**Background**

We sell a bracket system to hobbyists and schools who build their own robots. They ask for a small walking robot on two servo-driven legs, without torso or arms, on which to learn gait programming. It will be sold as a kit, about 100 a year.

**Goals**

- Walk on a flat indoor floor in steps of at least 35 mm, and steer while walking.
- Carry 120 g of the buyer's own electronics, fixed with M3 screws.
- Stand still on either foot with that payload, no servo holding more than it can bear for long.
- Raise a foot at least 30 mm with its sole level.
- Walk for 30 minutes on a charge.
- One switch stops every joint. A short in one servo's lead must not burn the wiring.

**Constraints**

- Standing straight: at most 240 mm high, 180 mm wide and 140 mm long.
- At most 1.1 kg with battery, without payload.
- 6 V supply.
- Joints use the standard-size hobby servo that buyers can replace anywhere: case 40 x 20 mm, ear holes 49.5 x 10 mm apart, round horn with four M2 threads on a 16.7 mm circle. It stalls at 1 N m and holds a third of that for long.
- Beginners' programs will jam joints, so each must bear 1 N m.
- Brackets keep our hub pattern: an 8 mm hole with four M2 clearance holes on the same 16.7 mm circle.
- It will fall. In a forward fall on straight legs, electrical parts must not strike the floor.
- The maker is a small sheet-metal shop. It makes no dies or moulds. The shop may press small parts together; the buyer has only screwdrivers and small spanners.

# The design

**Which joints earn their weight**

A servo with its horn weighs 58 g, so the number of joints settles most of the mass. Walking needs a hip and a knee that swing fore and aft, and something that shifts the weight sideways. Steering needs a vertical axis.

Six axes a leg would add hip roll and ankle pitch. That is four more servos, 232 g, on a robot that I estimate at 900 g: 1.13 kg before their brackets, over the limit. I take four a leg: hip yaw, hip pitch, knee and ankle roll. Hip and knee must then turn by opposite angles to keep a sole level, and the whole body leans from the ankles.

**The knee sets the stride**

On one foot with payload, about 0.81 kg rests on the knee: 8 N. The servo holds 0.33 N m for long, so the weight's centre may lie about 40 mm from the knee.

With a 60 mm thigh and the hips at 20 degrees, a step is 2 x 60 x sin 20 = 41 mm. The trailing leg and a payload at the rear pull the centre well behind the leading knee. I estimate 0.31 N m in walking, and 0.32 N m with one leg tucked up. A longer stride would meet the step target more easily, but spend the last of the knee's rating.

**Leaning without a hip roll**

The yaw shafts stand at the outer ends of their servos, 78 mm apart. At the inner ends they would be 38 mm apart, and two 65 mm soles, each centred 10 mm outside its ankle, would overlap by 7 mm. As built, 33 mm lies between them.

Each ankle is 22.5 mm from the sole's inner edge. With all 10 N on that edge it carries 0.23 N m, inside its rating. The trailing foot pushes off on its outer edge, 42.5 mm out. That could briefly ask 0.43 N m, above the long-term rating but below stall. A lean of about 15 degrees should bring the weight at least 7 mm inside the standing sole.

**Holding a shaft at both ends**

A leg hung on a servo's horn alone bends the output shaft. At hip pitch, knee and ankle, a yoke takes the horn on one side and a flanged 3 x 8 mm ball bearing on the other. The bearing sits on a standoff clinched into the servo's cradle, so the idler screw goes in from outside with the servo already fitted. Two standoff positions let one cradle serve either hand, six times in the robot.

Hip yaw has no second bearing. On one foot it bears (0.32 kg x 78 mm + 0.38 kg x 39 mm) x 9.81, about 0.4 N m sideways, on the servo's own bearings.

Brass eyelets centre the ears in the tabs. Their tubes end 0.5 mm short, so the screws clamp ear and tab. At stall, each of the four horn screws takes 1000 / (4 x 8.33) = 30 N.

**Folding a leg through itself**

Raising a foot with its sole level turns hip and knee together, up to 70 degrees. That lifts it 60 x (1 - cos 70) = 39 mm.

The thigh is two identical yokes, web to web. A whole web would meet the hip servo at 48 degrees, so its front is cut away, leaving an 11 mm strip at the rear. A longer yoke would also clear the servo, but lengthen the knee's lever. The hip cradle's wall passes the cut's edge at only 0.4 mm. The cradles' tab corners are cut off, because the knee's cradle passes the hip's closely.

**Brackets from flat sheet**

At 100 robots a year, laser cutting and a press brake need no tooling of their own. All brackets are 5052-H32 aluminium, which folds to an inside radius of one thickness. Most are 1.52 mm thick. They are tumbled and anodised after bending, the pelvis black and the others clear. Flat strips must remain beside each bend for the brake, and yoke bores are reamed in line after folding.

The shin angle is 1.9 mm. Its fold carries the knee's torque across the sheet. At the screw hole beside the bend, 1000 / (22.8 x 1.9² / 6) = 73 MPa; 1.52 mm sheet would see 114 MPa, against a minimum yield of about 160. I estimate the other brackets at about half their yield at stall, still to be tested.

The deck is 2 mm polycarbonate, drilled and routed. It needs no folds, insulates the battery from the frame, and spares the leads tied under it a metal edge.

**Power, and a fall on the face**

Five nickel-metal hydride cells give 6 V and 1.6 Ah. They stand at the front of the deck; the payload goes at the rear. The controller stands upright behind them on four nylon standoffs, leaning on the yaw servos with two rubber pads.

A 10 A blade fuse protects the supply. Each servo header has a resettable fuse that holds 0.75 A and trips at 1.5 A. The slide switch works a transistor that cuts all eight servos. Switch, transistor, resettable fuses and the microcontroller with its program aren't in the model yet.

In a forward fall on straight legs, toes and deck edge touch first. The pack's front then stays 1.5 mm off the floor and the fuse more than 6 mm; the straps only just clear.

**Leads that follow the legs**

Servos are ordered with 450 mm leads, so even an ankle needs no extension. Those of knee and ankle run up the back of each leg outside the brackets, so none is threaded through. They make one open turn of 66 mm behind the knee and a loop across hip and yaw. Ties at the deck's waist and before the board take the pull off the plugs.

**Putting it together**

1. The shop presses in standoffs, clinch nuts and bearings.
2. Yaw servos go into the pelvis. Four brass posts clamp their inner ears and carry the deck.
3. Each hip cradle is screwed to its yaw horn before the hip servo hides the screws.
4. Shin, foot and thigh are built separately. Yokes then slide over their servos and are closed by idler and horn screws.
5. Board, leads and battery follow; the battery is plugged in last.

Four M2 screws clock each joint, and the controller stores each zero. To change a leg servo, the buyer opens its yoke, undoes the ears and cuts the ties on its lead.

**Check against the brief**

- Steps of 35 mm: 41 mm by geometry; walking with payload to be tested. This assumes a payload centred over the rear holes, 33 mm behind the yaw shafts. Centred 28 mm further back, it would take the knee to 0.31 N m + 1.2 N x 28 mm = 0.34 N m, over its rating.
- Steering: 30 degrees of yaw either way, of which the gait uses 5 to turn and up to 12 on a raised leg; to be tested with the walk.
- Payload of 120 g on M3 screws: the rear holes take it, with its centre limited as above. It can reach 16 mm ahead of them before it meets the controller's rear screws. The battery covers the front pair. The leads come up from below and run under the deck's rear bar to the waist ties; whether they chafe on it in walking is to be tested.
- Standing on one foot: 0.32 N m estimated against 0.33, to be tested. This is the tightest margin in the robot.
- Foot raised 30 mm: 39 mm by geometry, but not yet shown. Even 30 mm takes the thigh to 60 degrees, where its cut must clear the hip cradle by 0.4 mm; the folding tolerances are still to be worked out.
- 30 minutes: 1.6 Ah / 2.5 A = 38 minutes on an estimated current, to be tested.
- Stop switch: the board keeps room for it; its circuit is to be tested. There are no brakes, so the legs fold when it is used.
- Shorted lead: a fuse is planned at each header, to be tested. One stalled servo draws only 2 A. At 6 V that is 12 W, enough to overheat it and burn a hand, and a fuse that holds 2 A would not cut it off. Each header's fuse therefore trips at 1.5 A. It holds 0.75 A, against about 2 A / 3 = 0.67 A for a servo at its long-term rating. Before release tests must show that it opens before the case is too hot to touch, and not while walking or standing on one foot.
- Size: met, 215 mm to the board's top edge with room for the switch knob, 163 mm wide, 126 mm long.
- Mass: 900 g estimated, to be weighed.
- 6 V and servo interface: met. A replacement servo with the usual 300 mm lead needs an extension at the ankle, and at the knee, whose lead runs just over 300 mm.
- Hub pattern: missed at the thigh's webs, where the cut removes most of it. Met on the other brackets. Three screw holes would hold a sole but miss the pattern, so each sole is cut with it twice, side by side. A whole thigh web would limit the foot's lift to 60 x (1 - cos 48) = 20 mm, so I ask you: may these webs go without it?
- 1 N m at each joint: shin angle met by calculation, 73 MPa against 160; the rest to be worked out and tested, the thigh's cut webs first.
- Forward fall: pack, plugs and fuse clear by geometry; impact to be tested.
- No dies or moulds: met.
- Screwdrivers and spanners only: missed. The six countersunk sole screws need a 1.3 mm hexagon key, and the cable ties a cutter; both go in the kit. Shortening the leads, refitting their plugs and soldering the board take other tools, so that must be done before the kit is packed.

Other weak spots are the yaw joint's single support and the 0.4 mm gap at the thigh. Before release the yaw servo's bearings must be checked against their 0.4 N m, and a second bearing added if they fall short. If folding tolerances can close the gap, the yokes must become wider, on longer standoffs. With the thigh raised past 65 degrees the cradles can also touch, so the controller keeps the knee out of 40 to 60 degrees there.

design.py (build123d, millimetres) builds the pieces and their assembly, and ends with product, the parts list, where each made piece names the folder of its shop programs. Its other words: bodies: what moves as one, the first standing still; joins: how the copies of a body hold; joints: a tree, each at 0 in the pose drawn; flexible: thin and springy; cables: drawn only; order: each copy with the way it comes from, and how far; show: about six seconds of the product at work; carries: the load of its use; yearly: how many are made in a year; spec: the ratings, loads, sizes and flows of such a product; drives: what moves each axis; tools: tool points with their payload; balances: it walks, flies, swims or balances. Part 1 of 2:

FILE: design.py
"""Eight-servo biped: two legs of bent aluminium brackets under a pelvis. x forward, y to its left, z up."""
import math
from collections import defaultdict

from build123d import *


SHEET = 1.52
ANGLE_SHEET = 1.9
SETBACK = 2 * SHEET  # from a flange's outer face to the start of its bend
RELIEF_W = 1.6
CORNER_R = 0.8

# Hub pattern of the bracket system: a centre hole and four screw holes, which match the round horn
HUB_D = 8
HUB_SCREW_D = 2.2  # close clearance for M2, so that the screws clock a joint
HUB_R = 8.33
HUB_HOLES = [(HUB_R, 0), (0, HUB_R), (-HUB_R, 0), (0, -HUB_R)]

# Standard-size hobby servo; heights count from the underside of its ears
SERVO_L, SERVO_W = 40, 19.8
SHAFT_OFF = 10  # shaft from the middle of the case
SERVO_DOWN, SERVO_UP = 26.7, 6.8
SERVO_FLOOR, FLOOR_INSET = 1.2, 1.5
SERVO_SEAMS = (-24, -1.7, 2.5)
SEAM = 0.25
EAR_L, EAR_W, EAR_T = 54, 19, 2.5
EAR_PITCH_L, EAR_PITCH_W, EAR_HOLE_D, EAR_SLOT_W = 49.5, 10, 4.4, 1.4
COVER_W, COVER_L, COVER_UP = 17.5, 25, 10.2
BULGE_R, BULGE_OUT = 5, 1.5
LABEL_L, LABEL_W, LABEL_X = 13, 15, -17
BOSS_D, BOSS_UP = 13.5, 11.6
CASE_SCREW_L, CASE_SCREW_W, CASE_SCREW_D, DIMPLE_D = 35.4, 15, 3.6, 1.6
LEAD_Z, GROMMET_L, GROMMET_W, GROMMET_H = -22.5, 2, 6, 3.4
SPLINE_D, SPLINE_ROOT_D, SPLINE_TEETH, SPLINE_UP = 5.9, 5.4, 25, 14.2  # 25-tooth servo spline
OUTPUT_DOWN = 6
HORN_D, HORN_T, HORN_UP = 24.5, 2.3, 16.7
HORN_HUB_D, HORN_HUB_UP = 9, 11.9
HORN_RECESS_D = 6.2
HORN_WEB, HORN_THREAD = 1, 2  # under the centre screw, and M2 in the four holes

# Brass eyelets pass through the servo's ears into the tabs: they locate the shaft within 0.3, and their flanges spread the screws' load
EYELET_D, EYELET_BORE, EYELET_FLANGE_D, EYELET_FLANGE_T = 4, 3.2, 6.5, 0.4
EYELET_L = 3.5  # ends 0.5 inside the tab, so that the screw clamps ear and tab and never lands on the tube
SHORT_EYELET_L = 2  # over a clinch nut it ends 0.5 inside the ear, and centres it on the post's stud
EYELET_UP = EAR_T + EYELET_FLANGE_T

# Cradle: x along the servo, y toward the horn, z from the outer face of its base
CRADLE_L, CRADLE_H = 58, 24.8
AXIS_H = 14.6
WALL_W, WALL_Y = 42, 22.2
WING_Y = 17.5
TAB_W, TAB_Y = 8.75, 8
TRIM_W, TRIM_H = 2.5, 5  # off a tab's outer corner, which the knee's cradle passes as the leg folds
TONGUE_Y = 12.2
BRACKET_HOLE_D = 4.2
IDLER_HOLE_D = 4.2  # opened for an M3 self-clinching standoff
HORN_Y = TAB_Y + HORN_UP

# Pelvis: two cradles in line, in one piece
PELVIS_R, PELVIS_WALL_Y = 2.5, 23.2
NOTCH_DEPTH = 13.5
FLANGE_HOLE_D, FLANGE_HOLE_X = 3, 17.5
YAW_Y = CRADLE_L / 2 + SHAFT_OFF

# Idler: flanged ball bearing F693ZZ, screwed to a self-clinching standoff in the cradle's wall that touches its inner ring only
BEARING_BORE, BEARING_W = 3, 4
BEARING_FLANGE_D, BEARING_FLANGE_T = 9.5, 0.9
INNER_RING_D, SHIELD_D, SHIELD_SUNK = 4.4, 6.8, 0.3
IDLER_POST_L = 5  # from the wall's inner face

# Yokes
YOKE_W, ANKLE_REACH = 25, 29
THIGH_REACH = 30  # 1 longer than the ankle yoke, so that the knee's cradle clears the hip's with the sole level
YOKE_SPAN = HORN_Y + WALL_Y + IDLER_POST_L + BEARING_W - BEARING_FLANGE_T
YOKE_OFF = HORN_Y + SHEET - YOKE_SPAN / 2  # a yoke's middle from the cradle's row of hubs, toward the horn
# A whole web would meet the hip servo at 48 of the 70 degrees that the thigh rises: its front is cut out of the blank
WEB_LEFT, WEB_LAND = 11, 3.15  # the strip that stays, and the flat that the brake needs beside each bend
WEB_SCREWS = [(k * x, y) for k in (-1, 1) for x, y in ((20, -4.5), (16.5, -9.3))]  # two beside each bend
BEARING_SEAT_D, BORE_LEAD_IN = HUB_D - 0.01, 0.3  # a light press for the idler

# Shin angle: its two hubs, from the outer corner
ANGLE_OUT = 15.7
ANGLE_UP = CRADLE_L / 2 - HUB_R + 2 * ANGLE_SHEET  # the cradle's end stays clear of the bend
SHIN_X = ANGLE_OUT - AXIS_H - ANGLE_SHEET
SHIN_DROP = SHAFT_OFF + HUB_R + ANGLE_UP

TOE_X, HEEL_X, FOOT_W, FOOT_R = 61.5, -64.5, 65, 13
FOOT_HOLE_D, FOOT_HOLE_Y, FOOT_HOLE_X = 16, 13, (-45, -19, 45)
LIP_H, LIP_L, LIP_TOP_L = 6.3, 87, 79
SOLE_SCREW_Y = (-2 * HUB_R, 0, 2 * HUB_R)

# Deck, from the yaw axes
DECK_T = 2
DECK_REAR, DECK_FRONT, WAIST_W, DECK_R = -38, 40, 28, 2  # the payload's holes lie 33 behind the yaw axes, to spare the knees
BAR_L, BAR_W, BAR_HOLES = 10, 60, 54
SHELF_L, SHELF_W, SHELF_HOLES = 26, 73, 66
DECK_HOLE_D = 3.2
NECK_L, NECK_W = 22, 24  # room for the gear covers of the yaw servos
POST_M, POST_PITCH, POST_L, POST_STUD, POST_AF, POST_DEPTH = 3, 0.5, 5, 6, 5.5, 3.5  # male-female standoff that it hangs on
CLINCH_D, CLINCH_H, CLINCH_SHANK = 6.3, 1.5, 0.9  # M3 self-clinching nut for its stud
DECK_TOP = HORN_UP - EYELET_UP - POST_L
MIDDLE_Y = (CRADLE_L - EAR_PITCH_L) / 2  # the ear holes next to the middle of the pelvis

# Controller, upright in front of the yaw servos, from the middle of its four screws
# No live pin faces the pelvis's top flange: each lies 2 or more below it, above it, or in its notch
BOARD_W, BOARD_T, BOARD_R = 70, 1.6, 2
BOARD_BOTTOM, BOARD_TOP = -19, 16
BOARD_MIDDLE = (BOARD_BOTTOM + BOARD_TOP) / 2
LUG_LEFT, LUG_RIGHT, LUG_TOP = -18, 9, 23  # the top edge rises at the notch, for the battery's socket and the switch
BOARD_HOLE_D = 3.2
BOARD_HOLES = [(x, y) for x in (-MIDDLE_Y, MIDDLE_Y) for y in (-EAR_PITCH_W / 2, EAR_PITCH_W / 2)]
STANDOFF_L, STANDOFF_AF, STANDOFF_THREAD = 25, 5.5, 8
PAD_D, PAD_TIP_D, PAD_T = 8, 6.7, 2.2  # two rubber pads on the board's back, pressed 0.2 against the yaw servos
PAD_X, PAD_Y = 22, 3
PIN_PITCH, PIN, PIN_HOLE_D, PIN_TAIL, PIN_L = 2.54, 0.64, 1, 3, 6  # 2.54 mm pin header
HEADER_SET = 1.5  # from the pins' holes to the header's body
HEADER_X, HEADER_STEP = 31, 8.7
HEADER_Y = [BOARD_MIDDLE + (k - 1.5) * HEADER_STEP for k in range(4)]
PLUG_L, PLUG_W = 14, 7.8
CONTACT_GRIP = 0.04  # by which a plug's contacts are sprung open
POWER_X, POWER_Y = -5, 15.7  # between the pins of the battery's socket, which lies flat with its mouth to the robot's right
XT30_W, XT30_T, XT30_L, XT30_SET = 10.2, 5.2, 9, 4.1  # XT30PW connector; its housing begins that far from the pins
XT30_PITCH, XT30_PIN_D, XT30_HOLE_D = 5, 1.7, 1.9
XT30_WALL, XT30_NOSE, XT30_GRIP, XT30_KEY = 0.7, 5.5, 6, 1.6
MINUS_Y, PLUS_Y = XT30_PITCH / 2, -XT30_PITCH / 2  # minus lies at the end with the cut corners, as on every XT30
ANCHOR_X, ANCHOR_PITCH, ANCHOR_W, ANCHOR_D, ANCHOR_HOLE_D = -10, 11, 2, 0.8, 1  # two dead pins that take the plug's force
FUSE_X, FUSE_Y = 6, 12.2  # right over the standoffs, with its unfused pins in the middle of the notch
HOLDER_L, HOLDER_W, HOLDER_H, HOLDER_PINS, HOLDER_PIN_D, HOLDER_HOLE_D = 16, 6.7, 7.4, (9.92, 3.4), 1.6, 1.78  # Keystone 3568
FUSE_L, FUSE_W, FUSE_H, BLADE_PITCH, BLADE_W, BLADE_T, BLADE_L = 10.9, 3.8, 8.8, 8.1, 2.8, 0.8, 7  # mini blade fuse, ISO 8820-3
BLADE_PLAY = 0.2

# Battery: five 2/3 A cells in a row, standing on the front of the deck
CELL_D, CELL_L, CELLS = 17, 29, 5
BATTERY_X = DECK_FRONT - SHELF_L / 2
TIE_W, TIE_T, TIE_HEAD = 2.5, 1, (3.6, 4.7, 5)
STRAP_W, STRAP_T, STRAP_HEAD = 3.6, 1.2, (4.6, 6.2, 6.4)  # a tie that can be opened again
TIE_SLOT_L, TIE_SLOT_W = 5, 2.4
BATTERY_WIRE_D = 2.5  # 16 AWG

# Servo leads
LEAD_D, LEAD_W = 1.3, 4  # thickness and width of a flat three-wire lead
TIE_ROOM = 3  # for two leads
RELIEF_X, RELIEF_Y = DECK_FRONT - SHELF_L + 1, 1.5 * CELL_D  # where three leads are tied under the deck
WAIST_TIE_X, WAIST_TIE_Y = -22, (WAIST_W - LEAD_W) / 2  # where a leg's three leads are tied under the edge of the deck's waist
NECK_LANE = (NECK_W - LEAD_W - 1) / 2  # between the deck's screws and the gear covers
WEB_TIE_Y = -HUB_D / 2 - TIE_T / 4  # the thigh's tie lies in what is left of the centre hole
WEB_TIE_L = WEB_TIE_Y + YOKE_W / 2 + TIE_ROOM
# The shin's tie goes through the upper hub hole of the knee's cradle and the spare hole above it; heights from the knee's axis
SHIN_TIE_LOW = HUB_R - SHAFT_OFF + math.sqrt(HUB_D ** 2 - TIE_W ** 2) / 2
SHIN_TIE_HIGH = EAR_PITCH_L / 2 - SHAFT_OFF - math.sqrt(BRACKET_HOLE_D ** 2 - TIE_W ** 2) / 2
SHIN_TIE_Z, SHIN_TIE_L = (SHIN_TIE_LOW + SHIN_TIE_HIGH) / 2, SHIN_TIE_HIGH - SHIN_TIE_LOW
KNEE_SLACK, HIP_SLACK, YAW_SLACK = 66, 90, 38  # free length of a lead across the knee, across hip and yaw together, and across the yaw alone
COIL_R = KNEE_SLACK / (2 * math.pi)  # the knee's slack is one open turn behind the joint
LEAD_BEND, BATTERY_BEND = 3.4 * LEAD_D, 3 * BATTERY_WIRE_D

# Fasteners by thread size: pan head diameter and height; nut across flats and height; a lock nut's height over its collar
PAN_HEAD = {2: (4, 1.6), 3: (5.6, 2.4)}
NUT = {2: (4, 1.6), 3: (5.5, 2.4)}
LOCK_NUT_H = {2: 2.2, 3: 4}
SUNK_HEAD_D = 4.5
EAR_SCREW_L, LONG_SCREW_L, CENTRE_SCREW_L, DECK_SCREW_L = 10, 8, 6, 5  # M3; each screw stands two threads or more out of its lock nut
BRACKET_SCREW_L, SHORT_SCREW_L, SOLE_SCREW_L, HORN_SCREW_L = 8, 6, 5, 4  # M2; the short ones turn their heads to the knee's leads

# Pose, and travel to either side of the straight leg, in degrees
AXES = ("yaw", "hip", "knee", "ankle")
LINKS = ("hip", "thigh", "shin", "foot")
SIDES = {"right": -1, "left": 1}
POSE = {"right": (26, -68, 68, 1), "left": (-3.5, 16, -21, 9.5)}
TRAVEL = (30, 70, 70, 30)
# A leg folds through its whole travel with the sole level or the knee straight. With the thigh raised past 65, the controller keeps the knee out of 40 to 60
LOWERED = {f"right {axis}": -angle for axis, angle in zip(AXES, POSE["right"])}
WAITS = ("right knee", "left hip", "left knee")
PAYLOAD = 0.12  # kg on the deck, besides battery and controller
LEAN, LAND, PUSH = 15, 10, 28  # ankles in walking: the standing one, with the weight 7 or more inside its sole, and as the other lands; the other
STRIDE, TURN = 20, 5  # hips and yaw in walking: steps of 41, short enough for a knee to carry the payload within its rating
VOLTS, STALL_AMPS = 6, 2
FUSE_AMPS, BRANCH_AMPS = 10, 0.75  # the blade fuse, and what the resettable fuse of each header holds
STALL_TORQUE, SERVO_SPEED = 1.0, 350  # N m and degrees a second

LOW = (Align.CENTER, Align.CENTER, Align.MIN)
HIGH = (Align.CENTER, Align.CENTER, Align.MAX)
ON_EDGE = (Align.CENTER, Align.MIN)


def hub_holes(centre=HUB_D):
    with BuildSketch() as holes:
        Circle(centre / 2)
        with Locations(HUB_HOLES):
            Circle(HUB_SCREW_D / 2)
    return holes.sketch


def bend_section(sheet=SHEET):
    """Section of a right-angle bend whose outer faces meet at the origin; the base lies toward -x, the flange toward +y."""
    with BuildSketch() as section:
        with Locations((-2 * sheet, 2 * sheet)):
            Circle(2 * sheet)
            Circle(sheet, mode=Mode.SUBTRACT)
            Rectangle(2 * sheet, 2 * sheet, align=(Align.MIN, Align.MAX), mode=Mode.INTERSECT)
    return section.sketch


def bent(base, flanges, sheet=SHEET):
    """A base with flanges folded up. A flange: the outer corner of its bend, the way outward, its width, and its face seen from outside."""
    up = Vector(0, 0, 1)
    with BuildPart() as bracket:
        extrude(base, amount=sheet, dir=up)
        for corner, outward, width, face in flanges:
            extrude(Plane(corner, outward, Vector(outward).cross(up)) * bend_section(sheet), amount=width / 2, both=True)
            extrude(Plane(corner, up.cross(Vector(outward)), outward) * face, amount=-sheet, dir=outward)
    return bracket.part


def seats(count):
    """Middles of the servo seats in a bracket for one or two servos."""
    return [(k - (count - 1) / 2) * CRADLE_L for k in range(count)]


def wall_width(count):
    return (count - 1) * CRADLE_L + WALL_W


def tabs(count):
    """Middle, width and hole columns of each ear tab."""
    end, hole = count * CRADLE_L / 2 - TAB_W / 2, (count - 1) * CRADLE_L / 2 + EAR_PITCH_L / 2
    middle = [(0, 2 * TAB_W, (-MIDDLE_Y, MIDDLE_Y))] if count == 2 else []
    return [(-end, TAB_W, (-hole,)), *middle, (end, TAB_W, (hole,))]


def cradle_base(count, wall_y, radius):
    tongue = CRADLE_L - 2 * TAB_W - 2 * RELIEF_W
    with BuildSketch() as base:
        with Locations((0, -WING_Y)):
            Rectangle(count * CRADLE_L, WING_Y + TAB_Y - SETBACK, align=ON_EDGE)
        fillet(base.vertices().group_by(Axis.Y)[0], radius)
        with Locations((0, SETBACK - wall_y)):
            Rectangle(wall_width(count), wall_y - SETBACK, align=ON_EDGE)
        with Locations([(x, 0) for x in seats(count)]):
            Rectangle(tongue, TONGUE_Y, align=ON_EDGE)
        fillet(base.vertices().group_by(Axis.Y)[-1], CORNER_R)
        with Locations([(x, 0) for x in seats(count)]):
            with Locations([(k * (tongue + RELIEF_W) / 2, TAB_Y - SETBACK) for k in (-1, 1)]):
                SlotCenterToCenter(RELIEF_W, RELIEF_W, rotation=90, mode=Mode.SUBTRACT)
            with GridLocations(2 * HUB_R, 0, 2, 1):
                add(hub_holes(), mode=Mode.SUBTRACT)
            with Locations([(k * EAR_PITCH_L / 2, y) for k in (-1, 1) for y in (0, -EAR_PITCH_W)]):
                Circle(BRACKET_HOLE_D / 2, mode=Mode.SUBTRACT)
    return base.sketch


def flange_face(width, radius, trim=0):
    """trim: -1 or 1 cuts the corner off that side."""
    edge = trim * width / 2
    with BuildSketch() as face:
        with Locations((0, SETBACK)):
            Rectangle(width, CRADLE_H - SETBACK, align=ON_EDGE)
        if trim:
            Polygon((edge, CRADLE_H), (edge - trim * TRIM_W, CRADLE_H), (edge, CRADLE_H - TRIM_H), align=None, mode=Mode.SUBTRACT)
        fillet(face.vertices().filter_by(lambda v: v.Y > AXIS_H), radius)
    return face.sketch


def tab_face(middle, width, columns, radius, trimmed):
    with BuildSketch() as face:
        add(flange_face(width, radius, -math.copysign(1, middle) if trimmed else 0))
        with Locations([(middle - x, AXIS_H) for x in columns]):
            with GridLocations(0, EAR_PITCH_W, 1, 2):
                Circle(BRACKET_HOLE_D / 2, mode=Mode.SUBTRACT)
    return face.sketch


def cradle_wall():
    """Two idler holes, so that the cradle takes its servo either way round."""
    with BuildSketch() as face:
        add(flange_face(WALL_W, CORNER_R))
        with Locations((-SHAFT_OFF, AXIS_H), (SHAFT_OFF, AXIS_H)):
            Circle(IDLER_HOLE_D / 2, mode=Mode.SUBTRACT)
    return face.sketch


def pelvis_wall():
    with BuildSketch() as face:
        with Locations((0, SETBACK)):
            Rectangle(wall_width(2), CRADLE_H - SETBACK, align=ON_EDGE)
        with Locations((0, CRADLE_H - NOTCH_DEPTH)):
            Rectangle(CRADLE_L - WALL_W, NOTCH_DEPTH, align=ON_EDGE, mode=Mode.SUBTRACT)
        fillet(face.vertices().filter_by(lambda v: v.Y > SETBACK + 1), PELVIS_R)
        with Locations([(x, AXIS_H) for x in seats(2)]):
            with Locations([(k * x, 0) for k in (-1, 1) for x in (SHAFT_OFF, FLANGE_HOLE_X)]):
                Circle(FLANGE_HOLE_D / 2, mode=Mode.SUBTRACT)
    return face.sketch


def cradle_flanges(count, wall, wall_y, radius, trimmed=False):
    """Tabs for the servos' ears, and a wall under their bottoms."""
    ears = [((x, TAB_Y, 0), (0, 1, 0), w, tab_face(x, w, columns, radius, trimmed)) for x, w, columns in tabs(count)]
    return [*ears, ((0, -wall_y, 0), (0, -1, 0), wall_width(count), wall)]


def cradle_sheet():
    return cradle_base(1, WALL_Y, CORNER_R), cradle_flanges(1, cradle_wall(), WALL_Y, CORNER_R, trimmed=True)


def pelvis_sheet():
    return cradle_base(2, PELVIS_WALL_Y, PELVIS_R), cradle_flanges(2, pelvis_wall(), PELVIS_WALL_Y, PELVIS_R)


def make_cradle():
    return bent(*cradle_sheet())


def make_pelvis():
    return bent(*pelvis_sheet())


def arm_face(reach, setback, centre=HUB_D):
    """A round-ended arm along y with a hub pattern, from the end of its bend."""
    with BuildSketch() as face:
        with Locations((0, setback)):
            Rectangle(YOKE_W, reach - setback, align=ON_EDGE)
        with Locations((0, reach)):
            Circle(YOKE_W / 2)
        Rectangle(YOKE_W, 2 * setback, mode=Mode.SUBTRACT)
        with Locations((0, reach)):
            add(hub_holes(centre), mode=Mode.SUBTRACT)
    return face.sketch


def ankle_web():
    with BuildSketch() as web:
        Rectangle(YOKE_SPAN - 2 * SETBACK, YOKE_W)
        add(hub_holes(), mode=Mode.SUBTRACT)
    return web.sketch


def thigh_web():
    """The ankle yoke's web with its front cut out; alike at both ends, so that one yoke serves above and below, right and left."""
    with BuildSketch() as web:
        add(ankle_web())
        with Locations((0, WEB_LEFT - YOKE_W / 2)):
            RectangleRounded(YOKE_SPAN - 2 * (SETBACK + WEB_LAND), YOKE_W, CORNER_R, align=ON_EDGE, mode=Mode.SUBTRACT)
        with Locations(WEB_SCREWS):
            Circle(HUB_SCREW_D / 2, mode=Mode.SUBTRACT)
    return web.sketch


def yoke_arms(reach, centre=BEARING_SEAT_D):
    return [((k * YOKE_SPAN / 2, 0, 0), (k, 0, 0), YOKE_W, arm_face(reach, SETBACK, centre)) for k in (-1, 1)]


def yoke(web, reach):
    """Both centre holes are reamed and chamfered, so that either arm takes the bearing."""
    with BuildPart() as bracket:
        add(bent(web, yoke_arms(reach)))
        with Locations([Plane((k * YOKE_SPAN / 2, 0, reach), z_dir=(k, 0, 0)) for k in (-1, 1)]):
            Cone(BEARING_SEAT_D / 2, BEARING_SEAT_D / 2 + BORE_LEAD_IN, BORE_LEAD_IN, align=HIGH, mode=Mode.SUBTRACT)
    return bracket.part


def make_ankle_yoke():
    return yoke(ankle_web(), ANKLE_REACH)


def make_thigh_yoke():
    return yoke(thigh_web(), THIGH_REACH)


def angle_sheet():
    setback = 2 * ANGLE_SHEET
    return arm_face(ANGLE_OUT, setback), [((0, 0, 0), (0, -1, 0), YOKE_W, arm_face(ANGLE_UP, setback))]


def make_shin_angle():
    return bent(*angle_sheet(), ANGLE_SHEET)


def sole_face():
    with BuildSketch() as sole:
        with Locations(((TOE_X + HEEL_X) / 2, 0)):
            RectangleRounded(TOE_X - HEEL_X, FOOT_W, FOOT_R)
        with Locations((0, -FOOT_W / 2), (0, FOOT_W / 2)):
            Rectangle(LIP_L, 2 * SETBACK, mode=Mode.SUBTRACT)
            with GridLocations(LIP_L + RELIEF_W, 0, 2, 1):  # a relief at each end of a lip
                SlotCenterToCenter(2 * SETBACK + RELIEF_W / 2, RELIEF_W, rotation=90, mode=Mode.SUBTRACT)
        with Locations([(x, k * FOOT_HOLE_Y) for x in FOOT_HOLE_X for k in (-1, 1)]):
            Circle(FOOT_HOLE_D / 2, mode=Mode.SUBTRACT)
        # Two hub patterns side by side, as in the cradle above; the sole's screws take their other three holes
        with GridLocations(0, 2 * HUB_R, 1, 2):
            Circle(HUB_D / 2, mode=Mode.SUBTRACT)
        with GridLocations(2 * HUB_R, 2 * HUB_R, 2, 2):
            Circle(HUB_SCREW_D / 2, mode=Mode.SUBTRACT)
    return sole.sketch


def lip_face():
    with BuildSketch() as lip:
        Polygon((-LIP_L / 2, SETBACK), (LIP_L / 2, SETBACK), (LIP_TOP_L / 2, LIP_H), (-LIP_TOP_L / 2, LIP_H), align=None)
    return lip.sketch


def foot_sheet():
    return sole_face(), [((0, k * FOOT_W / 2, 0), (0, k, 0), LIP_L, lip_face()) for k in (-1, 1)]


def make_foot():
    with BuildPart() as foot:
        add(bent(*foot_sheet()))
        with Locations([Location((0, y, 0), (180, 0, 0)) for y in SOLE_SCREW_Y]):
            CounterSinkHole(HUB_SCREW_D / 2, SUNK_HEAD_D / 2, depth=SHEET, counter_sink_angle=90)
    return foot.part


DECK_SCREWS = [(x, y) for x in (-EAR_PITCH_W / 2, EAR_PITCH_W / 2) for y in (-MIDDLE_Y, MIDDLE_Y)]
DECK_HOLES = [(x, k * pitch / 2) for x, pitch in ((DECK_REAR + BAR_L / 2, BAR_HOLES), (DECK_FRONT - SHELF_L / 2, SHELF_HOLES)) for k in (-1, 1)]
WAIST_HOLES = [(WAIST_TIE_X, k * (WAIST_W / 2 - LEAD_W - TIE_T)) for k in (-1, 1)]  # for the waist ties
TIE_SLOTS = [(BATTERY_X + i * (CELL_D + TIE_SLOT_W) / 2, k * y) for i, y in ((1, CELL_D), (-1, CELL_D), (-1, RELIEF_Y)) for k in (-1, 1)]


def deck_face():
    with BuildSketch() as face:
        for start, length, width in ((DECK_REAR, DECK_FRONT - DECK_REAR, WAIST_W), (DECK_REAR, BAR_L, BAR_W), (DECK_FRONT - SHELF_L, SHELF_L, SHELF_W)):
            with Locations((start, 0)):
                Rectangle(length, width, align=(Align.MIN, Align.CENTER))
        fillet(face.vertices(), DECK_R)
        with GridLocations(0, NECK_W + WAIST_W, 1, 2):
            RectangleRounded(NECK_L, WAIST_W, DECK_R, mode=Mode.SUBTRACT)
        with Locations(DECK_HOLES + DECK_SCREWS + WAIST_HOLES):
            Circle(DECK_HOLE_D / 2, mode=Mode.SUBTRACT)
        with Locations(TIE_SLOTS):
            SlotOverall(TIE_SLOT_L, TIE_SLOT_W, rotation=90, mode=Mode.SUBTRACT)
    return face.sketch


def make_deck():
    with BuildPart() as deck:
        extrude(deck_face(), amount=DECK_T, dir=(0, 0, -1))
    return deck.part


def board_outline():
    with BuildSketch() as outline:
        with Locations((0, BOARD_BOTTOM)):
            Rectangle(BOARD_W, BOARD_TOP - BOARD_BOTTOM, align=ON_EDGE)
        fillet(outline.vertices(), BOARD_R)
        with Locations(((LUG_LEFT + LUG_RIGHT) / 2, 0)):
            Rectangle(LUG_RIGHT - LUG_LEFT, LUG_TOP, align=ON_EDGE)
        fillet(outline.vertices().filter_by(lambda v: LUG_LEFT - 1 < v.X < LUG_RIGHT + 1), BOARD_R / 2)
    return outline.sketch


def make_controller():
    with BuildPart() as board:
        with BuildSketch():
            add(board_outline())
            with Locations(BOARD_HOLES):
                Circle(BOARD_HOLE_D / 2, mode=Mode.SUBTRACT)
            with Locations([(k * HEADER_X, y) for k in (-1, 1) for y in HEADER_Y]):
                with GridLocations(0, PIN_PITCH, 1, 3):
                    Circle(PIN_HOLE_D / 2, mode=Mode.SUBTRACT)
            with Locations((POWER_X, POWER_Y)):
                with GridLocations(0, XT30_PITCH, 1, 2):
                    Circle(XT30_HOLE_D / 2, mode=Mode.SUBTRACT)
            with Locations((POWER_X + ANCHOR_X, POWER_Y)):
                with GridLocations(0, ANCHOR_PITCH, 1, 2):
                    Circle(ANCHOR_HOLE_D / 2, mode=Mode.SUBTRACT)
            with Locations((FUSE_X, FUSE_Y)):
                with GridLocations(*HOLDER_PINS, 2, 2):
                    Circle(HOLDER_HOLE_D / 2, mode=Mode.SUBTRACT)
        extrude(amount=BOARD_T)
    return board.part


# Bought parts

def make_servo_case():
    """Holds the motor, four spur stages, the output's two ball bearings, the potentiometer and its amplifier."""
    floor = SERVO_FLOOR - SERVO_DOWN
    with BuildPart() as case:
        with Locations((-SHAFT_OFF, 0, floor)):
            Box(SERVO_L, SERVO_W, SERVO_UP - floor, align=LOW)
        fillet(case.edges().filter_by(Axis.Z), 1)
        chamfer(case.faces().sort_by(Axis.Z)[-1].edges(), 0.4)
        with BuildSketch(*[Plane((-SHAFT_OFF, 0, z)) for z in SERVO_SEAMS]):
            Rectangle(SERVO_L + 1, SERVO_W + 1)
            RectangleRounded(SERVO_L - 2 * SEAM, SERVO_W - 2 * SEAM, 1, mode=Mode.SUBTRACT)
        extrude(amount=SEAM, mode=Mode.SUBTRACT)
        # Bottom cover, with the heads of the four case screws in its corners
        with BuildSketch(Plane((-SHAFT_OFF, 0, floor))):
            RectangleRounded(SERVO_L - 2 * FLOOR_INSET, SERVO_W - 2 * FLOOR_INSET, 1)
            with GridLocations(CASE_SCREW_L, CASE_SCREW_W, 2, 2):
                Circle(CASE_SCREW_D / 2 + 0.5, mode=Mode.SUBTRACT)
                Circle(CASE_SCREW_D / 2)
        extrude(amount=-SERVO_FLOOR)
        with BuildSketch(Plane((-SHAFT_OFF, 0, -SERVO_DOWN))):
            with GridLocations(CASE_SCREW_L, CASE_SCREW_W, 2, 2):
                add(cross_recess(CASE_SCREW_D))
        extrude(amount=SERVO_FLOOR / 2, mode=Mode.SUBTRACT)
        # Ears
        with BuildSketch(Plane((-SHAFT_OFF, 0, 0))):
            RectangleRounded(EAR_L, EAR_W, 1)
            with GridLocations(EAR_PITCH_L, EAR_PITCH_W, 2, 2):
                Circle(EAR_HOLE_D / 2, mode=Mode.SUBTRACT)
            with GridLocations(EAR_L, EAR_PITCH_W, 2, 2):
                Rectangle(EAR_HOLE_D, EAR_SLOT_W, mode=Mode.SUBTRACT)
        extrude(amount=EAR_T)
        # Gear cover, label recess and shaft boss
        with BuildSketch(Plane.XY.offset(SERVO_UP)):
            Circle(COVER_W / 2)
            Rectangle(COVER_L, COVER_W, align=(Align.MAX, Align.CENTER))
            with Locations((BULGE_R - BULGE_OUT - COVER_L, 0)):
                Circle(BULGE_R)
        extrude(amount=COVER_UP - SERVO_UP)
        with Locations((LABEL_X, 0, COVER_UP)):
            Box(LABEL_L, LABEL_W, SEAM, align=HIGH, mode=Mode.SUBTRACT)
        with Locations((0, 0, COVER_UP)):
            Cylinder(BOSS_D / 2, BOSS_UP - COVER_UP, align=LOW)
        with Locations((-SHAFT_OFF, 0, SERVO_UP)):
            with GridLocations(CASE_SCREW_L, CASE_SCREW_W, 2, 2):
                Cylinder(DIMPLE_D / 2, 1, align=HIGH, mode=Mode.SUBTRACT)
        with Locations((0, 0, OUTPUT_DOWN)):
            Cylinder(SPLINE_D / 2 + 0.03, BOSS_UP - OUTPUT_DOWN, align=LOW, mode=Mode.SUBTRACT)
        # Grommet of the lead
        with Locations((SERVO_L / 2 - SHAFT_OFF, 0, LEAD_Z)):
            Box(2 * GROMMET_L, GROMMET_W, GROMMET_H)
    return case.part


def spline_section():
    with BuildSketch() as section:
        Polygon([Vector((SPLINE_ROOT_D if k % 2 else SPLINE_D) / 2, 0).rotate(Axis.Z, 180 * k / SPLINE_TEETH) for k in range(2 * SPLINE_TEETH)], align=None)
    return section.sketch


def make_servo_output():
    with BuildPart() as output:
        with Locations((0, 0, OUTPUT_DOWN)):
            Cylinder(SPLINE_D / 2, BOSS_UP - OUTPUT_DOWN, align=LOW)
        extrude(Plane.XY.offset(BOSS_UP) * spline_section(), amount=SPLINE_UP - BOSS_UP)
        with Locations((0, 0, SPLINE_UP)):
            Hole(1.5, CENTRE_SCREW_L)
    return output.part


def make_horn():
    with BuildPart() as horn:
        with Locations((0, 0, HORN_UP)):
            Cylinder(HORN_D / 2, HORN_T, align=HIGH)
            chamfer(horn.edges().filter_by(GeomType.CIRCLE), 0.3)
            Cylinder(HORN_HUB_D / 2, HORN_UP - HORN_HUB_UP, align=HIGH)
            CounterBoreHole(1.6, HORN_RECESS_D / 2, HORN_UP - SPLINE_UP - HORN_WEB)
            with Locations(HUB_HOLES):
                Hole(HORN_THREAD / 2)
        extrude(Plane.XY.offset(HORN_HUB_UP) * spline_section(), amount=SPLINE_UP - HORN_HUB_UP, mode=Mode.SUBTRACT)
    return horn.part


def make_bearing_inner():
    with BuildPart() as ring:
        Cylinder(INNER_RING_D / 2, BEARING_W, align=LOW)
        Hole(BEARING_BORE / 2)
    return ring.part


def make_bearing_outer():
    with BuildPart() as ring:
        Cylinder(HUB_D / 2, BEARING_W, align=LOW)
        chamfer(ring.faces().sort_by(Axis.Z)[-1].edges(), 0.3)
        Cylinder(BEARING_FLANGE_D / 2, BEARING_FLANGE_T, align=LOW)
        with Locations((0, 0, 0), (0, 0, BEARING_W)):
            Cylinder(SHIELD_D / 2, 2 * SHIELD_SUNK, mode=Mode.SUBTRACT)
        Hole(INNER_RING_D / 2 + 0.03)
    return ring.part


def make_idler_post():
    with BuildPart() as post:
        Cylinder(IDLER_HOLE_D / 2, IDLER_POST_L, align=LOW)
        Hole(1.5)
    return post.part


def make_eyelet(length):
    with BuildPart() as eyelet:
        Cylinder(EYELET_D / 2, length, align=HIGH)
        chamfer(eyelet.faces().sort_by(Axis.Z)[0].edges(), EYELET_FLANGE_T / 2)
        Cylinder(EYELET_FLANGE_D / 2, EYELET_FLANGE_T, align=LOW)
        Hole(EYELET_BORE / 2)
    return eyelet.part


def make_clinch_nut():
    with BuildPart() as nut:
        Cylinder(CLINCH_D / 2, CLINCH_H, align=LOW)
        Cylinder(IDLER_HOLE_D / 2, CLINCH_SHANK, align=HIGH)
        Hole(1.5)
    return nut.part


def cross_recess(head):
    with BuildSketch() as cross:
        for turn in (0, 90):
            Rectangle(0.55 * head, 0.14 * head, rotation=turn)
    return cross.sketch


def make_pan_screw(d, length):
    head, height = PAN_HEAD[d]
    with BuildPart() as screw:
        Cylinder(head / 2, height, align=LOW)
        fillet(screw.faces().sort_by(Axis.Z)[-1].edges(), height / 2)
        Cylinder(d / 2, length, align=HIGH)
        chamfer(screw.faces().sort_by(Axis.Z)[0].edges(), 0.12 * d)
        extrude(Plane.XY.offset(height) * cross_recess(head), amount=-0.6 * height, mode=Mode.SUBTRACT)
    return screw.part


def make_sole_screw():
    with BuildPart() as screw:
        Cone(1, SUNK_HEAD_D / 2, SUNK_HEAD_D / 2 - 1, align=HIGH)
        Cylinder(1, SOLE_SCREW_L, align=HIGH)
        with BuildSketch():
            RegularPolygon(0.65, 6, major_radius=False)
        extrude(amount=-0.8, mode=Mode.SUBTRACT)
    return screw.part


def make_nut(d):
    flats, height = NUT[d]
    with BuildPart() as nut:
        with BuildSketch():
            RegularPolygon(flats / 2, 6, major_radius=False)
            Circle(d / 2, mode=Mode.SUBTRACT)
        extrude(amount=height)
    return nut.part


def make_lock_nut(d):
    flats, height = NUT[d]
    with BuildPart() as nut:
        add(make_nut(d))
        with Locations((0, 0, height)):
            Cone(0.47 * flats, 0.4 * flats, LOCK_NUT_H[d] - height, align=LOW)
        Hole(d / 2)
    return nut.part


def make_deck_post():
    up, down = (Align.CENTER, Align.CENTER, Align.MIN), (Align.CENTER, Align.CENTER, Align.MAX)
    with BuildPart() as standoff:
        Cylinder(0.59 * POST_AF, POST_L, align=up)
        chamfer(standoff.edges().filter_by(GeomType.CIRCLE), 0.08 * POST_AF)  # turned ends, which cut the hexagon's corners
        with BuildSketch():
            RegularPolygon(POST_AF / 2, 6, major_radius=False, rotation=30)
        extrude(amount=POST_L, mode=Mode.INTERSECT)
        with Locations((0, 0, POST_L)):
            Cylinder(POST_M / 2, POST_DEPTH, align=down, mode=Mode.SUBTRACT)  # female thread, at its major diameter
        Cylinder(POST_M / 2 - 0.65 * POST_PITCH, 1.5 * POST_PITCH, align=down)  # undercut
        with Locations((0, 0, -1.5 * POST_PITCH)):
            Cylinder(POST_M / 2, POST_STUD - 1.5 * POST_PITCH, align=down)  # stud
        chamfer(standoff.edges().group_by(Axis.Z)[0], 0.6 * POST_PITCH)
    return standoff.part


def make_standoff():
    with BuildPart() as standoff:
        with BuildSketch():
            RegularPolygon(STANDOFF_AF / 2, 6, major_radius=False)
        extrude(amount=STANDOFF_L)
        with Locations((0, 0, 0), (0, 0, STANDOFF_L)):
            Cylinder(1.5, 2 * STANDOFF_THREAD, mode=Mode.SUBTRACT)
    return standoff.part


def make_board_pad():
    with BuildPart() as pad:
        Cone(PAD_TIP_D / 2, PAD_D / 2, PAD_T, align=HIGH)
    return pad.part


def make_servo_header():
    with BuildPart() as header:
        with Locations((HEADER_SET + PIN_PITCH / 2, 0, 0)):
            Box(PIN_PITCH, 3 * PIN_PITCH, PIN_PITCH, align=LOW)
        with GridLocations(0, PIN_PITCH, 1, 3):
            with Locations((-PIN / 2, 0, (PIN_PITCH + PIN) / 2)):
                Box(PIN / 2 + HEADER_SET + PIN_PITCH + PIN_L, PIN, PIN, align=(Align.MIN, Align.CENTER, Align.MAX))
                Box(PIN, PIN, PIN_TAIL + (PIN_PITCH + PIN) / 2, align=(Align.MIN, Align.CENTER, Align.MAX))
    return header.part


def plug_section():
    """Two cut corners mark a servo plug's polarity."""
    with BuildSketch(Plane.YZ) as section:
        Rectangle(PLUG_W, PIN_PITCH)
        chamfer(section.vertices().group_by(Axis.Y)[-1], 0.6)
    return section.sketch


def make_servo_plug():
    """Lies along x from its mouth."""
    with BuildPart() as plug:
        extrude(plug_section(), amount=PLUG_L)
        with GridLocations(0, PIN_PITCH, 1, 3):
            Box(2 * PIN_L + 1, PIN - CONTACT_GRIP, PIN - CONTACT_GRIP, mode=Mode.SUBTRACT)
    return plug.part


def xt30_section(inset=0.0):
    """The two corners at the minus pole are cut off, so that the plug goes in one way only."""
    with BuildSketch(Plane.YZ) as section:
        Rectangle(XT30_W - 2 * inset, XT30_T - 2 * inset)
        chamfer(section.vertices().filter_by(lambda v: v.X * MINUS_Y > 0), XT30_KEY - inset / 2)
    return section.sketch


def make_battery_socket():
    """Lies on the board, open toward -x; its two contacts leave the housing at the back and bend down at x = 0."""
    with BuildPart() as socket:
        extrude(Pos(-XT30_SET, 0, XT30_T / 2) * xt30_section(), amount=-XT30_L)
        with Locations((ANCHOR_X, 0, 0)):
            Box(ANCHOR_W, ANCHOR_PITCH + ANCHOR_HOLE_D, XT30_T / 2, align=LOW)
            with GridLocations(0, ANCHOR_PITCH, 1, 2):
                Cylinder(ANCHOR_D / 2, PIN_TAIL, align=HIGH)
        extrude(Pos(-XT30_SET - XT30_L, 0, XT30_T / 2) * xt30_section(XT30_WALL), amount=XT30_NOSE, mode=Mode.SUBTRACT)
        for y in (MINUS_Y, PLUS_Y):
            with BuildLine() as contact:
                FilletPolyline((0, y, -PIN_TAIL), (0, y, XT30_T / 2), (-XT30_SET, y, XT30_T / 2), radius=XT30_PIN_D)
            with BuildSketch(Plane((0, y, -PIN_TAIL))):
                Circle(XT30_PIN_D / 2)
            sweep(path=contact.wire())
    return socket.part


def make_battery_plug():
    """Its shoulder meets the socket's mouth at x = 0."""
    with BuildPart() as plug:
        extrude(xt30_section(), amount=-XT30_GRIP)
        extrude(xt30_section(XT30_WALL - CONTACT_GRIP / 2), amount=XT30_NOSE)
    return plug.part


def make_fuse_holder():
    with BuildPart() as holder:
        Box(HOLDER_L, HOLDER_W, HOLDER_H, align=LOW)
        with Locations((0, 0, HOLDER_H)):
            with GridLocations(BLADE_PITCH, 0, 2, 1):
                Box(BLADE_W + BLADE_PLAY, BLADE_T - CONTACT_GRIP, BLADE_L, align=HIGH, mode=Mode.SUBTRACT)
        with GridLocations(*HOLDER_PINS, 2, 2):
            Cylinder(HOLDER_PIN_D / 2, PIN_TAIL, align=HIGH)
    return holder.part


def make_fuse():
    with BuildPart() as fuse:
        Box(FUSE_L, FUSE_W, FUSE_H, align=LOW)
        chamfer(fuse.faces().sort_by(Axis.Z)[-1].edges(), 0.4)
        with GridLocations(BLADE_PITCH, 0, 2, 1):
            Box(BLADE_W, BLADE_T, BLADE_L, align=HIGH)
    return fuse.part


def make_battery():
    """The cells in their shrink sleeve."""
    with BuildPart() as pack:
        with BuildSketch():
            with GridLocations(0, CELL_D, 1, CELLS):
                Circle(CELL_D / 2)
            Rectangle(CELL_D - 2, (CELLS - 1) * CELL_D)
        extrude(amount=CELL_L)
    return pack.part


def make_tie(length, height, width=TIE_W, thickness=TIE_T, head=TIE_HEAD):
    """A cable tie drawn shut about y round a bundle of that length and height, its head at +x."""
    with BuildPart() as tie:
        with BuildSketch(Plane.XZ):
            RectangleRounded(length + 2 * thickness, height + 2 * thickness, thickness)
        extrude(amount=width / 2, both=True)
        with Locations((length / 2, 0, 0)):
            Box(*head, align=(Align.MIN, Align.CENTER, Align.CENTER))
        with Locations((length / 2 + thickness, 0, 0)):
            Box(head[0], width + 0.6, 2 * thickness, align=(Align.MIN, Align.CENTER, Align.CENTER), mode=Mode.SUBTRACT)  # for the tail
        Box(length, width, height, mode=Mode.SUBTRACT)
    return tie.part


# Frames

def frame(origin, y, z):
    return Plane(origin, Vector(y).cross(Vector(z)), z).location


def point(place, *at):
    return [round(v, 3) for v in (place * Pos(*at)).position]


def way(place, *along):
    return [round(v, 5) for v in (place * Pos(*along)).position - place.position]


def leg_frames(pelvis, side):
    """Hip, thigh, shin and foot, each with its origin on the axis that it turns about."""
    yaw, pitch, knee, roll = POSE[side]
    hip = pelvis * Pos(0, SIDES[side] * YAW_Y, 0) * Rot(0, 0, yaw)
    thigh = hip * Pos(HUB_R - SHAFT_OFF, 0, -AXIS_H) * Rot(0, pitch, 0)
    shin = thigh * Pos(0, 0, -2 * THIGH_REACH) * Rot(0, knee, 0)
    foot = shin * Pos(SHIN_X + YOKE_OFF, 0, -SHIN_DROP - ANKLE_REACH) * Rot(roll, 0, 0)
    return hip, thigh, shin, foot


def pelvis_height():
    """Height of the yaw horns' faces when the lowest corner of the left sole touches the floor."""
    sole = leg_frames(Pos(), "left")[3] * Pos(0, SHAFT_OFF, -AXIS_H - SHEET)
    corners = [point(sole, x, k * (FOOT_W / 2 - FOOT_R), 0)[2] for x in (HEEL_X + FOOT_R, TOE_X - FOOT_R) for k in (-1, 1)]
    return FOOT_R * math.hypot(*way(sole, 0, 0, 1)[:2]) - min(corners)


PELVIS = Pos(0, 0, pelvis_height())
FLIP = Rot(180, 0, 0)

# The copies: where each stands, the body that it moves with, and the steps that put it there
spots, bodies = defaultdict(list), defaultdict(list)
joins, joints, drives, cables = [], [], [], []


def copy(piece, body, place):
    spots[piece].append(place)
    name = f"{piece}-{len(spots[piece])}"
    bodies[body].append(name)
    return name


def put(names, place, along=(0, 0, 1), travel=30):
    return {"put": names, "from": way(place, *along), "travel": travel}


def fasten(piece, body, places):
    """Screws, nuts or other small parts that go in side by side along their own z."""
    return put([copy(piece, body, place) for place in places], places[0], travel=20)


def bolt(screw, nut, body, heads, grip):
    """Screws, then their nuts."""
    return [fasten(screw, body, heads), fasten(nut, body, [head * Pos(0, 0, -grip) * FLIP for head in heads])]


def sideways(step, place, lift, aside):
    """A step in a tight place: its parts are brought in from the side, and only then along their own z."""
    return {"put": step["put"], "path": [way(place, 0, 0, lift), way(place, *aside)]}


def tie(piece, body, place, *held):
    """A cable tie, drawn shut round the copies that it holds."""
    name = copy(piece, body, place)
    joins.extend([name, other, "tie"] for other in held)
    return {"put": [name], "in_place": "tied"}


def servo_frame(cradle, hand):
    """A servo in its cradle, the shaft toward the cradle's +x or -x end."""
    return cradle * Plane((hand * SHAFT_OFF, TAB_Y, AXIS_H), (hand, 0, 0), (0, 1, 0)).location


def ear_holes(servo, end):
    return [servo * Pos(end * EAR_PITCH_L / 2 - SHAFT_OFF, k * EAR_PITCH_W / 2, 0) for k in (-1, 1)]


def bolt_ear(servo, hand, body, end):
    """At the shaft's end the lead would keep a socket off the nuts, so there the screws are turned round."""
    heads = [hole * Pos(0, 0, -SHEET) * FLIP if end > 0 else hole * Pos(0, 0, EYELET_UP) for hole in ear_holes(servo, end)]
    screws, nuts = bolt("Ear screw", "Lock nut M3", body, heads, EYELET_UP + SHEET)
    if end > 0:
        return [sideways(screws, heads[0], EAR_SCREW_L + 1, (0, hand * 40, 0)), nuts]
    return [screws, sideways(nuts, heads[0], -7, (0, -hand * 40, 0))]


class Drive:
    """One servo and what goes with it: case and idler axle on the carrier's body, horn and outer ring on the driven one."""

    def __init__(self, carrier, cradle, hand, driven, link, along):
        self.carrier, self.driven, self.cradle, self.hand = carrier, driven, cradle, hand
        self.servo = servo_frame(cradle, hand)
        self.horn = Plane(self.servo.position, way(link, *along), way(self.servo, 0, 0, 1)).location
        self.case, self.output = copy("Servo case", carrier, self.servo), copy("Servo output", driven, self.horn)
        self.post = self.servo * Pos(0, 0, SHEET - TAB_Y - WALL_Y - IDLER_POST_L)
        self.bearing = self.post * Pos(0, 0, -BEARING_W)

    def cradle_steps(self):
        self.bracket = copy("Cradle", self.carrier, self.cradle)
        post = fasten("Idler post", self.carrier, [self.post])
        joins.append([post["put"][0], self.bracket, "press"])
        return [{"put": [self.bracket]}, post]

    def servo_steps(self, ends=(-1, 1)):
        """The eyelets line the servo up with its cradle before any screw goes in."""
        eyelets = fasten("Eyelet", self.carrier, [hole * Pos(0, 0, EAR_T) for end in ends for hole in ear_holes(self.servo, end)])
        ears = [step for end in ends for step in bolt_ear(self.servo, self.hand, self.carrier, end)]
        return [put([self.case, self.output], self.cradle), eyelets, *ears, fasten("Horn", self.driven, [self.horn])]

    def centre_screw(self):
        return fasten("Centre screw", self.driven, [self.horn * Pos(0, 0, SPLINE_UP + HORN_WEB)])

    def horn_screws(self):
        return fasten("Horn screw", self.driven, [self.horn * Pos(x, y, HORN_UP + SHEET) for x, y in HUB_HOLES])

    def yoke_steps(self, bracket):
        """The bearing is pressed into the loose yoke, up to its flange, with the arm lying on an anvil."""
        rings = [copy("Bearing inner", self.carrier, self.bearing), copy("Bearing outer", self.driven, self.bearing)]
        joins.append([rings[1], bracket, "press"])
        return [{"put": [bracket]}, put(rings, self.bearing, (0, 0, -1), 10)]

    def pivot_steps(self):
        """Closes a yoke that has been slid over horn and idler post."""
        return [fasten("Idler screw", self.carrier, [self.bearing * FLIP]), self.horn_screws(), self.centre_screw()]


def group(name, steps, place, along, travel=50):
    return [{"group": name, "steps": steps}, put([f"@{name}"], place, along, travel)]

def lay_leads(side, links):
    """The flat leads of one side. They run outside the brackets, up the back of the leg and forward under the deck, so that none is threaded."""
    s = SIDES[side]

    def on(link, at, along):
        body, place = links[link]
        return [body, point(place, at[0], s * at[1], at[2]), way(place, *Vector(along[0], s * along[1], along[2]).normalized())]

    def loop(start, end, length, link, bulge):
        a, b = Vector(start[1]), Vector(end[1])
        body, _, out = on(link, (0, 0, 0), bulge)
        chord = (b - a).normalized()
        aside = (Vector(out) - chord * chord.dot(Vector(out))).normalized()
        crown = (a + b) / 2 + aside * math.sqrt(max(length ** 2 - (b - a).length ** 2, 0)) / 2.3
        return [start, [body, point(Pos(crown), 0, 0, 0), way(Pos(), *chord)], end]

    outlet, inward = SERVO_L / 2 - SHAFT_OFF + GROMMET_L, TAB_Y + LEAD_Z  # where a lead leaves its servo
    plug_x, plug_y = SHEET + STANDOFF_L + BOARD_T + PIN_PITCH / 2 - AXIS_H, HEADER_X + HEADER_SET + PIN_PITCH + PLUG_L
    plug_z = [HORN_Y + EAR_PITCH_W / 2 + y for y in HEADER_Y]
    forward, outward = (1, 0, 0), (0, 1, 0)

    def to_header(k):
        """Through the waist tie, past the deck's screws, out through the relief tie, and up to header k."""
        level, bend = DECK_TOP - DECK_T - (k + 0.5) * LEAD_D, LEAD_BEND + 1.5 * k
        return [*(on("pelvis", (WAIST_TIE_X + i * TIE_W, WAIST_TIE_Y, level), forward) for i in (-1, 1)),
                *(on("pelvis", (i * EAR_PITCH_W / 2, NECK_LANE, level), forward) for i in (-1, 1)),
                on("pelvis", (RELIEF_X, RELIEF_Y - TIE_W, level), outward), on("pelvis", (plug_x, plug_y, level), outward),
                on("pelvis", (plug_x, plug_y + bend, level + bend), (0, 0, 1)), on("pelvis", (plug_x, plug_y + bend, plug_z[k] - bend), (0, 0, 1)),
                on("pelvis", (plug_x, plug_y, plug_z[k]), (0, -1, 0))]

    def from_shin(k):
        """Outward through the shin's tie, once round behind the knee, outward through the tie on the thigh's web, and across hip and yaw to the deck."""
        height, rear = SHIN_TIE_Z + (k - 0.5) * LEAD_W, -YOKE_W / 2 - (k + 0.8) * LEAD_D
        tie = [on("thigh", (rear, YOKE_OFF + i * TIE_W, -THIGH_REACH), outward) for i in (-1, 1)]
        deck = to_header(k)
        return [*(on("shin", (back, i * TIE_W, height), outward) for i in (-1, 1)), on("shin", (back - COIL_R / 2, COIL_R - TIE_W / 2, height - 2.5), (-1, 0.4, -0.2)),
                on("thigh", (back - 1.7 * COIL_R, 0, height + COIL_R - 2 * THIGH_REACH), (-0.2, -1, 0.4)),
                on("thigh", (rear - COIL_R, YOKE_OFF - COIL_R, (k - 1) * LEAD_W - THIGH_REACH), (1, 0, 0.4)),
                tie[0], *loop(tie[1], deck[0], HIP_SLACK, "hip", (-1, 0.9, -0.5)), *deck[1:]]

    # Both leads of the shin stay 4 or more inside the circle that the thigh's web sweeps: the ankle's runs up the back of the knee's cradle,
    # and the knee's comes round its side, under the top edge
    back, lane, side_z = -AXIS_H - LEAD_D / 2, LEAD_W / 2 - WING_Y, WALL_W / 2 - SHAFT_OFF + LEAD_W * 3 / 4
    ankle = [on("foot", (-inward, -outlet, 0), (0, -1, 0)), on("shin", (0, -27, -SHIN_DROP - 16), (-1, 0, 0.8)),
             *(on("shin", (back, lane, z), (0, 0, 1)) for z in (-CRADLE_L / 2 - SHAFT_OFF, -SHAFT_OFF)), *from_shin(0)]
    knee = [on("shin", (0, inward, outlet), (0, 0, 1)), on("shin", (-LEAD_BEND, inward - 3, outlet + LEAD_BEND), (-1, -0.8, 0)),
            on("shin", (back + LEAD_BEND - 1, -WING_Y - 4, side_z + 1), (-1, 0, -0.3)), on("shin", (back - 1, 0.5 - WING_Y, side_z - 1), (0, 1, -0.3)), *from_shin(1)]
    deck = to_header(2)
    hip = [*loop(on("hip", (HUB_R - SHAFT_OFF - outlet, inward, -AXIS_H), (-1, 0, 0)), deck[0], YAW_SLACK, "hip", (-1, 0, 0)), *deck[1:]]
    yaw = [on("pelvis", (0, YAW_Y + outlet, HORN_UP - LEAD_Z), (0, 1, 0)), on("pelvis", (plug_x / 2, YAW_Y + outlet + 6, plug_z[3] - 2), (1, 0, 0.2)), on("pelvis", (plug_x, plug_y, plug_z[3]), (0, -1, 0))]
    cables.extend({"d": LEAD_D, "finish": "black rubber", "through": lead} for lead in (yaw, hip, knee, ankle))


def build_leg(side):
    """Places one leg; gives its four drives and the steps that hang it on its yaw horn."""
    s = SIDES[side]
    hip, thigh, shin, foot = links = leg_frames(PELVIS, side)
    names = ["pelvis", *(f"{side} {link}" for link in LINKS)]
    _, on_hip, on_thigh, on_shin, on_foot = names
    yaw = Drive("pelvis", PELVIS * frame((-AXIS_H, s * CRADLE_L / 2, HORN_Y), (0, 0, -1), (1, 0, 0)), -s, on_hip, hip, (1, 0, 0))
    pitch = Drive(on_hip, hip * frame((HUB_R, 0, 0), (0, s, 0), (0, 0, -1)), s, on_thigh, thigh, (0, 0, 1))
    knee = Drive(on_shin, shin * frame((-AXIS_H, 0, -SHAFT_OFF), (0, s, 0), (1, 0, 0)), -s, on_thigh, thigh, (0, 0, 1))
    roll = Drive(on_foot, foot * frame((0, s * SHAFT_OFF, -AXIS_H), (-1, 0, 0), (0, 0, 1)), -s, on_shin, shin, (0, 0, 1))
    four = (yaw, pitch, knee, roll)
    for k, axis in enumerate(((0, 0, 1), (0, 1, 0), (0, 1, 0), (1, 0, 0))):
        name, angle = f"{side} {AXES[k]}", POSE[side][k]
        joints.append({"name": name, "type": "hinge", "on": names[k], "moves": names[k + 1], "at": point(links[k], 0, 0, 0), "axis": way(links[k], *axis),
                       "range": [-TRAVEL[k] - angle, TRAVEL[k] - angle]})
        if name in WAITS:
            joints[-1]["after"] = {other: move for other, move in LOWERED.items() if other != name}
        drives.append({"joint": name, "by": [four[k].case, four[k].output], "rated": round(STALL_TORQUE / 3, 2), "peak": STALL_TORQUE, "speed": SERVO_SPEED, "brake": False})

    # Foot: the ankle cradle on the sole, three countersunk screws from below
    sole = foot * Pos(0, s * SHAFT_OFF, -AXIS_H - SHEET)
    foot_steps = [*roll.cradle_steps(), put([copy("Foot", on_foot, sole)], sole, (0, 0, -1)),
                  *bolt("Sole screw", "Nut M2", on_foot, [sole * Pos(0, y, 0) * FLIP for y in SOLE_SCREW_Y], 2 * SHEET), *roll.servo_steps()]

    # Shin: the angle on the ankle yoke, the knee cradle on the angle, each by all four holes of a hub
    web = shin * Pos(SHIN_X, 0, -SHIN_DROP)
    angle = shin * frame((-AXIS_H - ANGLE_SHEET, 0, -SHIN_DROP), (1, 0, 0), (0, 0, 1))
    shin_steps = [*roll.yoke_steps(copy("Ankle yoke", on_shin, web * FLIP)), fasten("Shin angle", on_shin, [angle]),
                  *bolt("Bracket screw", "Lock nut M2", on_shin, [web * Pos(x, y, ANGLE_SHEET) for x, y in HUB_HOLES], ANGLE_SHEET + SHEET),
                  *group(f"{side} knee cradle", knee.cradle_steps(), shin, (1, 0, 0)),
                  *bolt("Short screw", "Nut M2", on_shin, [knee.cradle * Pos(s * HUB_R + x, y, -ANGLE_SHEET) * FLIP for x, y in HUB_HOLES], ANGLE_SHEET + SHEET),
                  *knee.servo_steps()]

    # Thigh: two yokes, web to web. Only the screws' heads stand toward the knee, and pass its cradle at 4
    upper, lower = (thigh * frame((0, s * YOKE_OFF, -THIGH_REACH), (1, 0, 0), (0, 0, k)) for k in (1, -1))
    hip_yoke, knee_yoke = copy("Thigh yoke", on_thigh, upper), copy("Thigh yoke", on_thigh, lower)
    thigh_steps = [*pitch.yoke_steps(hip_yoke), *group(f"{side} knee yoke", knee.yoke_steps(knee_yoke), lower, (0, 0, 1)),
                   *bolt("Short screw", "Lock nut M2", on_thigh, [lower * Pos(x, y, SHEET) for x, y in WEB_SCREWS], 2 * SHEET)]

    leg_steps = [*shin_steps, *group(on_foot, foot_steps, foot, (0, 0, -1)), *roll.pivot_steps(),
                 *group(on_thigh, thigh_steps, thigh, (0, 0, 1)), *knee.pivot_steps()]
    steps = [*group(f"{side} hip cradle", pitch.cradle_steps(), hip, (0, 0, -1)), yaw.horn_screws(), *pitch.servo_steps(),
             *group(f"{side} leg", leg_steps, hip, (0, 0, -1)), *pitch.pivot_steps()]

    # One tie holds the leads of ankle and knee side by side behind the knee's cradle, and one round both webs holds them behind the thigh
    steps += [tie("Shin tie", on_shin, shin * Pos((SHEET - LEAD_D) / 2 - AXIS_H, 0, SHIN_TIE_Z) * Rot(0, 0, 180), knee.bracket),
              tie("Lead tie", on_thigh, upper * Pos(0, WEB_TIE_Y - WEB_TIE_L / 2, 0) * Rot(0, 0, -90), hip_yoke)]
    lay_leads(side, dict(zip(("pelvis", *LINKS), zip(names, (PELVIS, *links)))))
    return four, steps
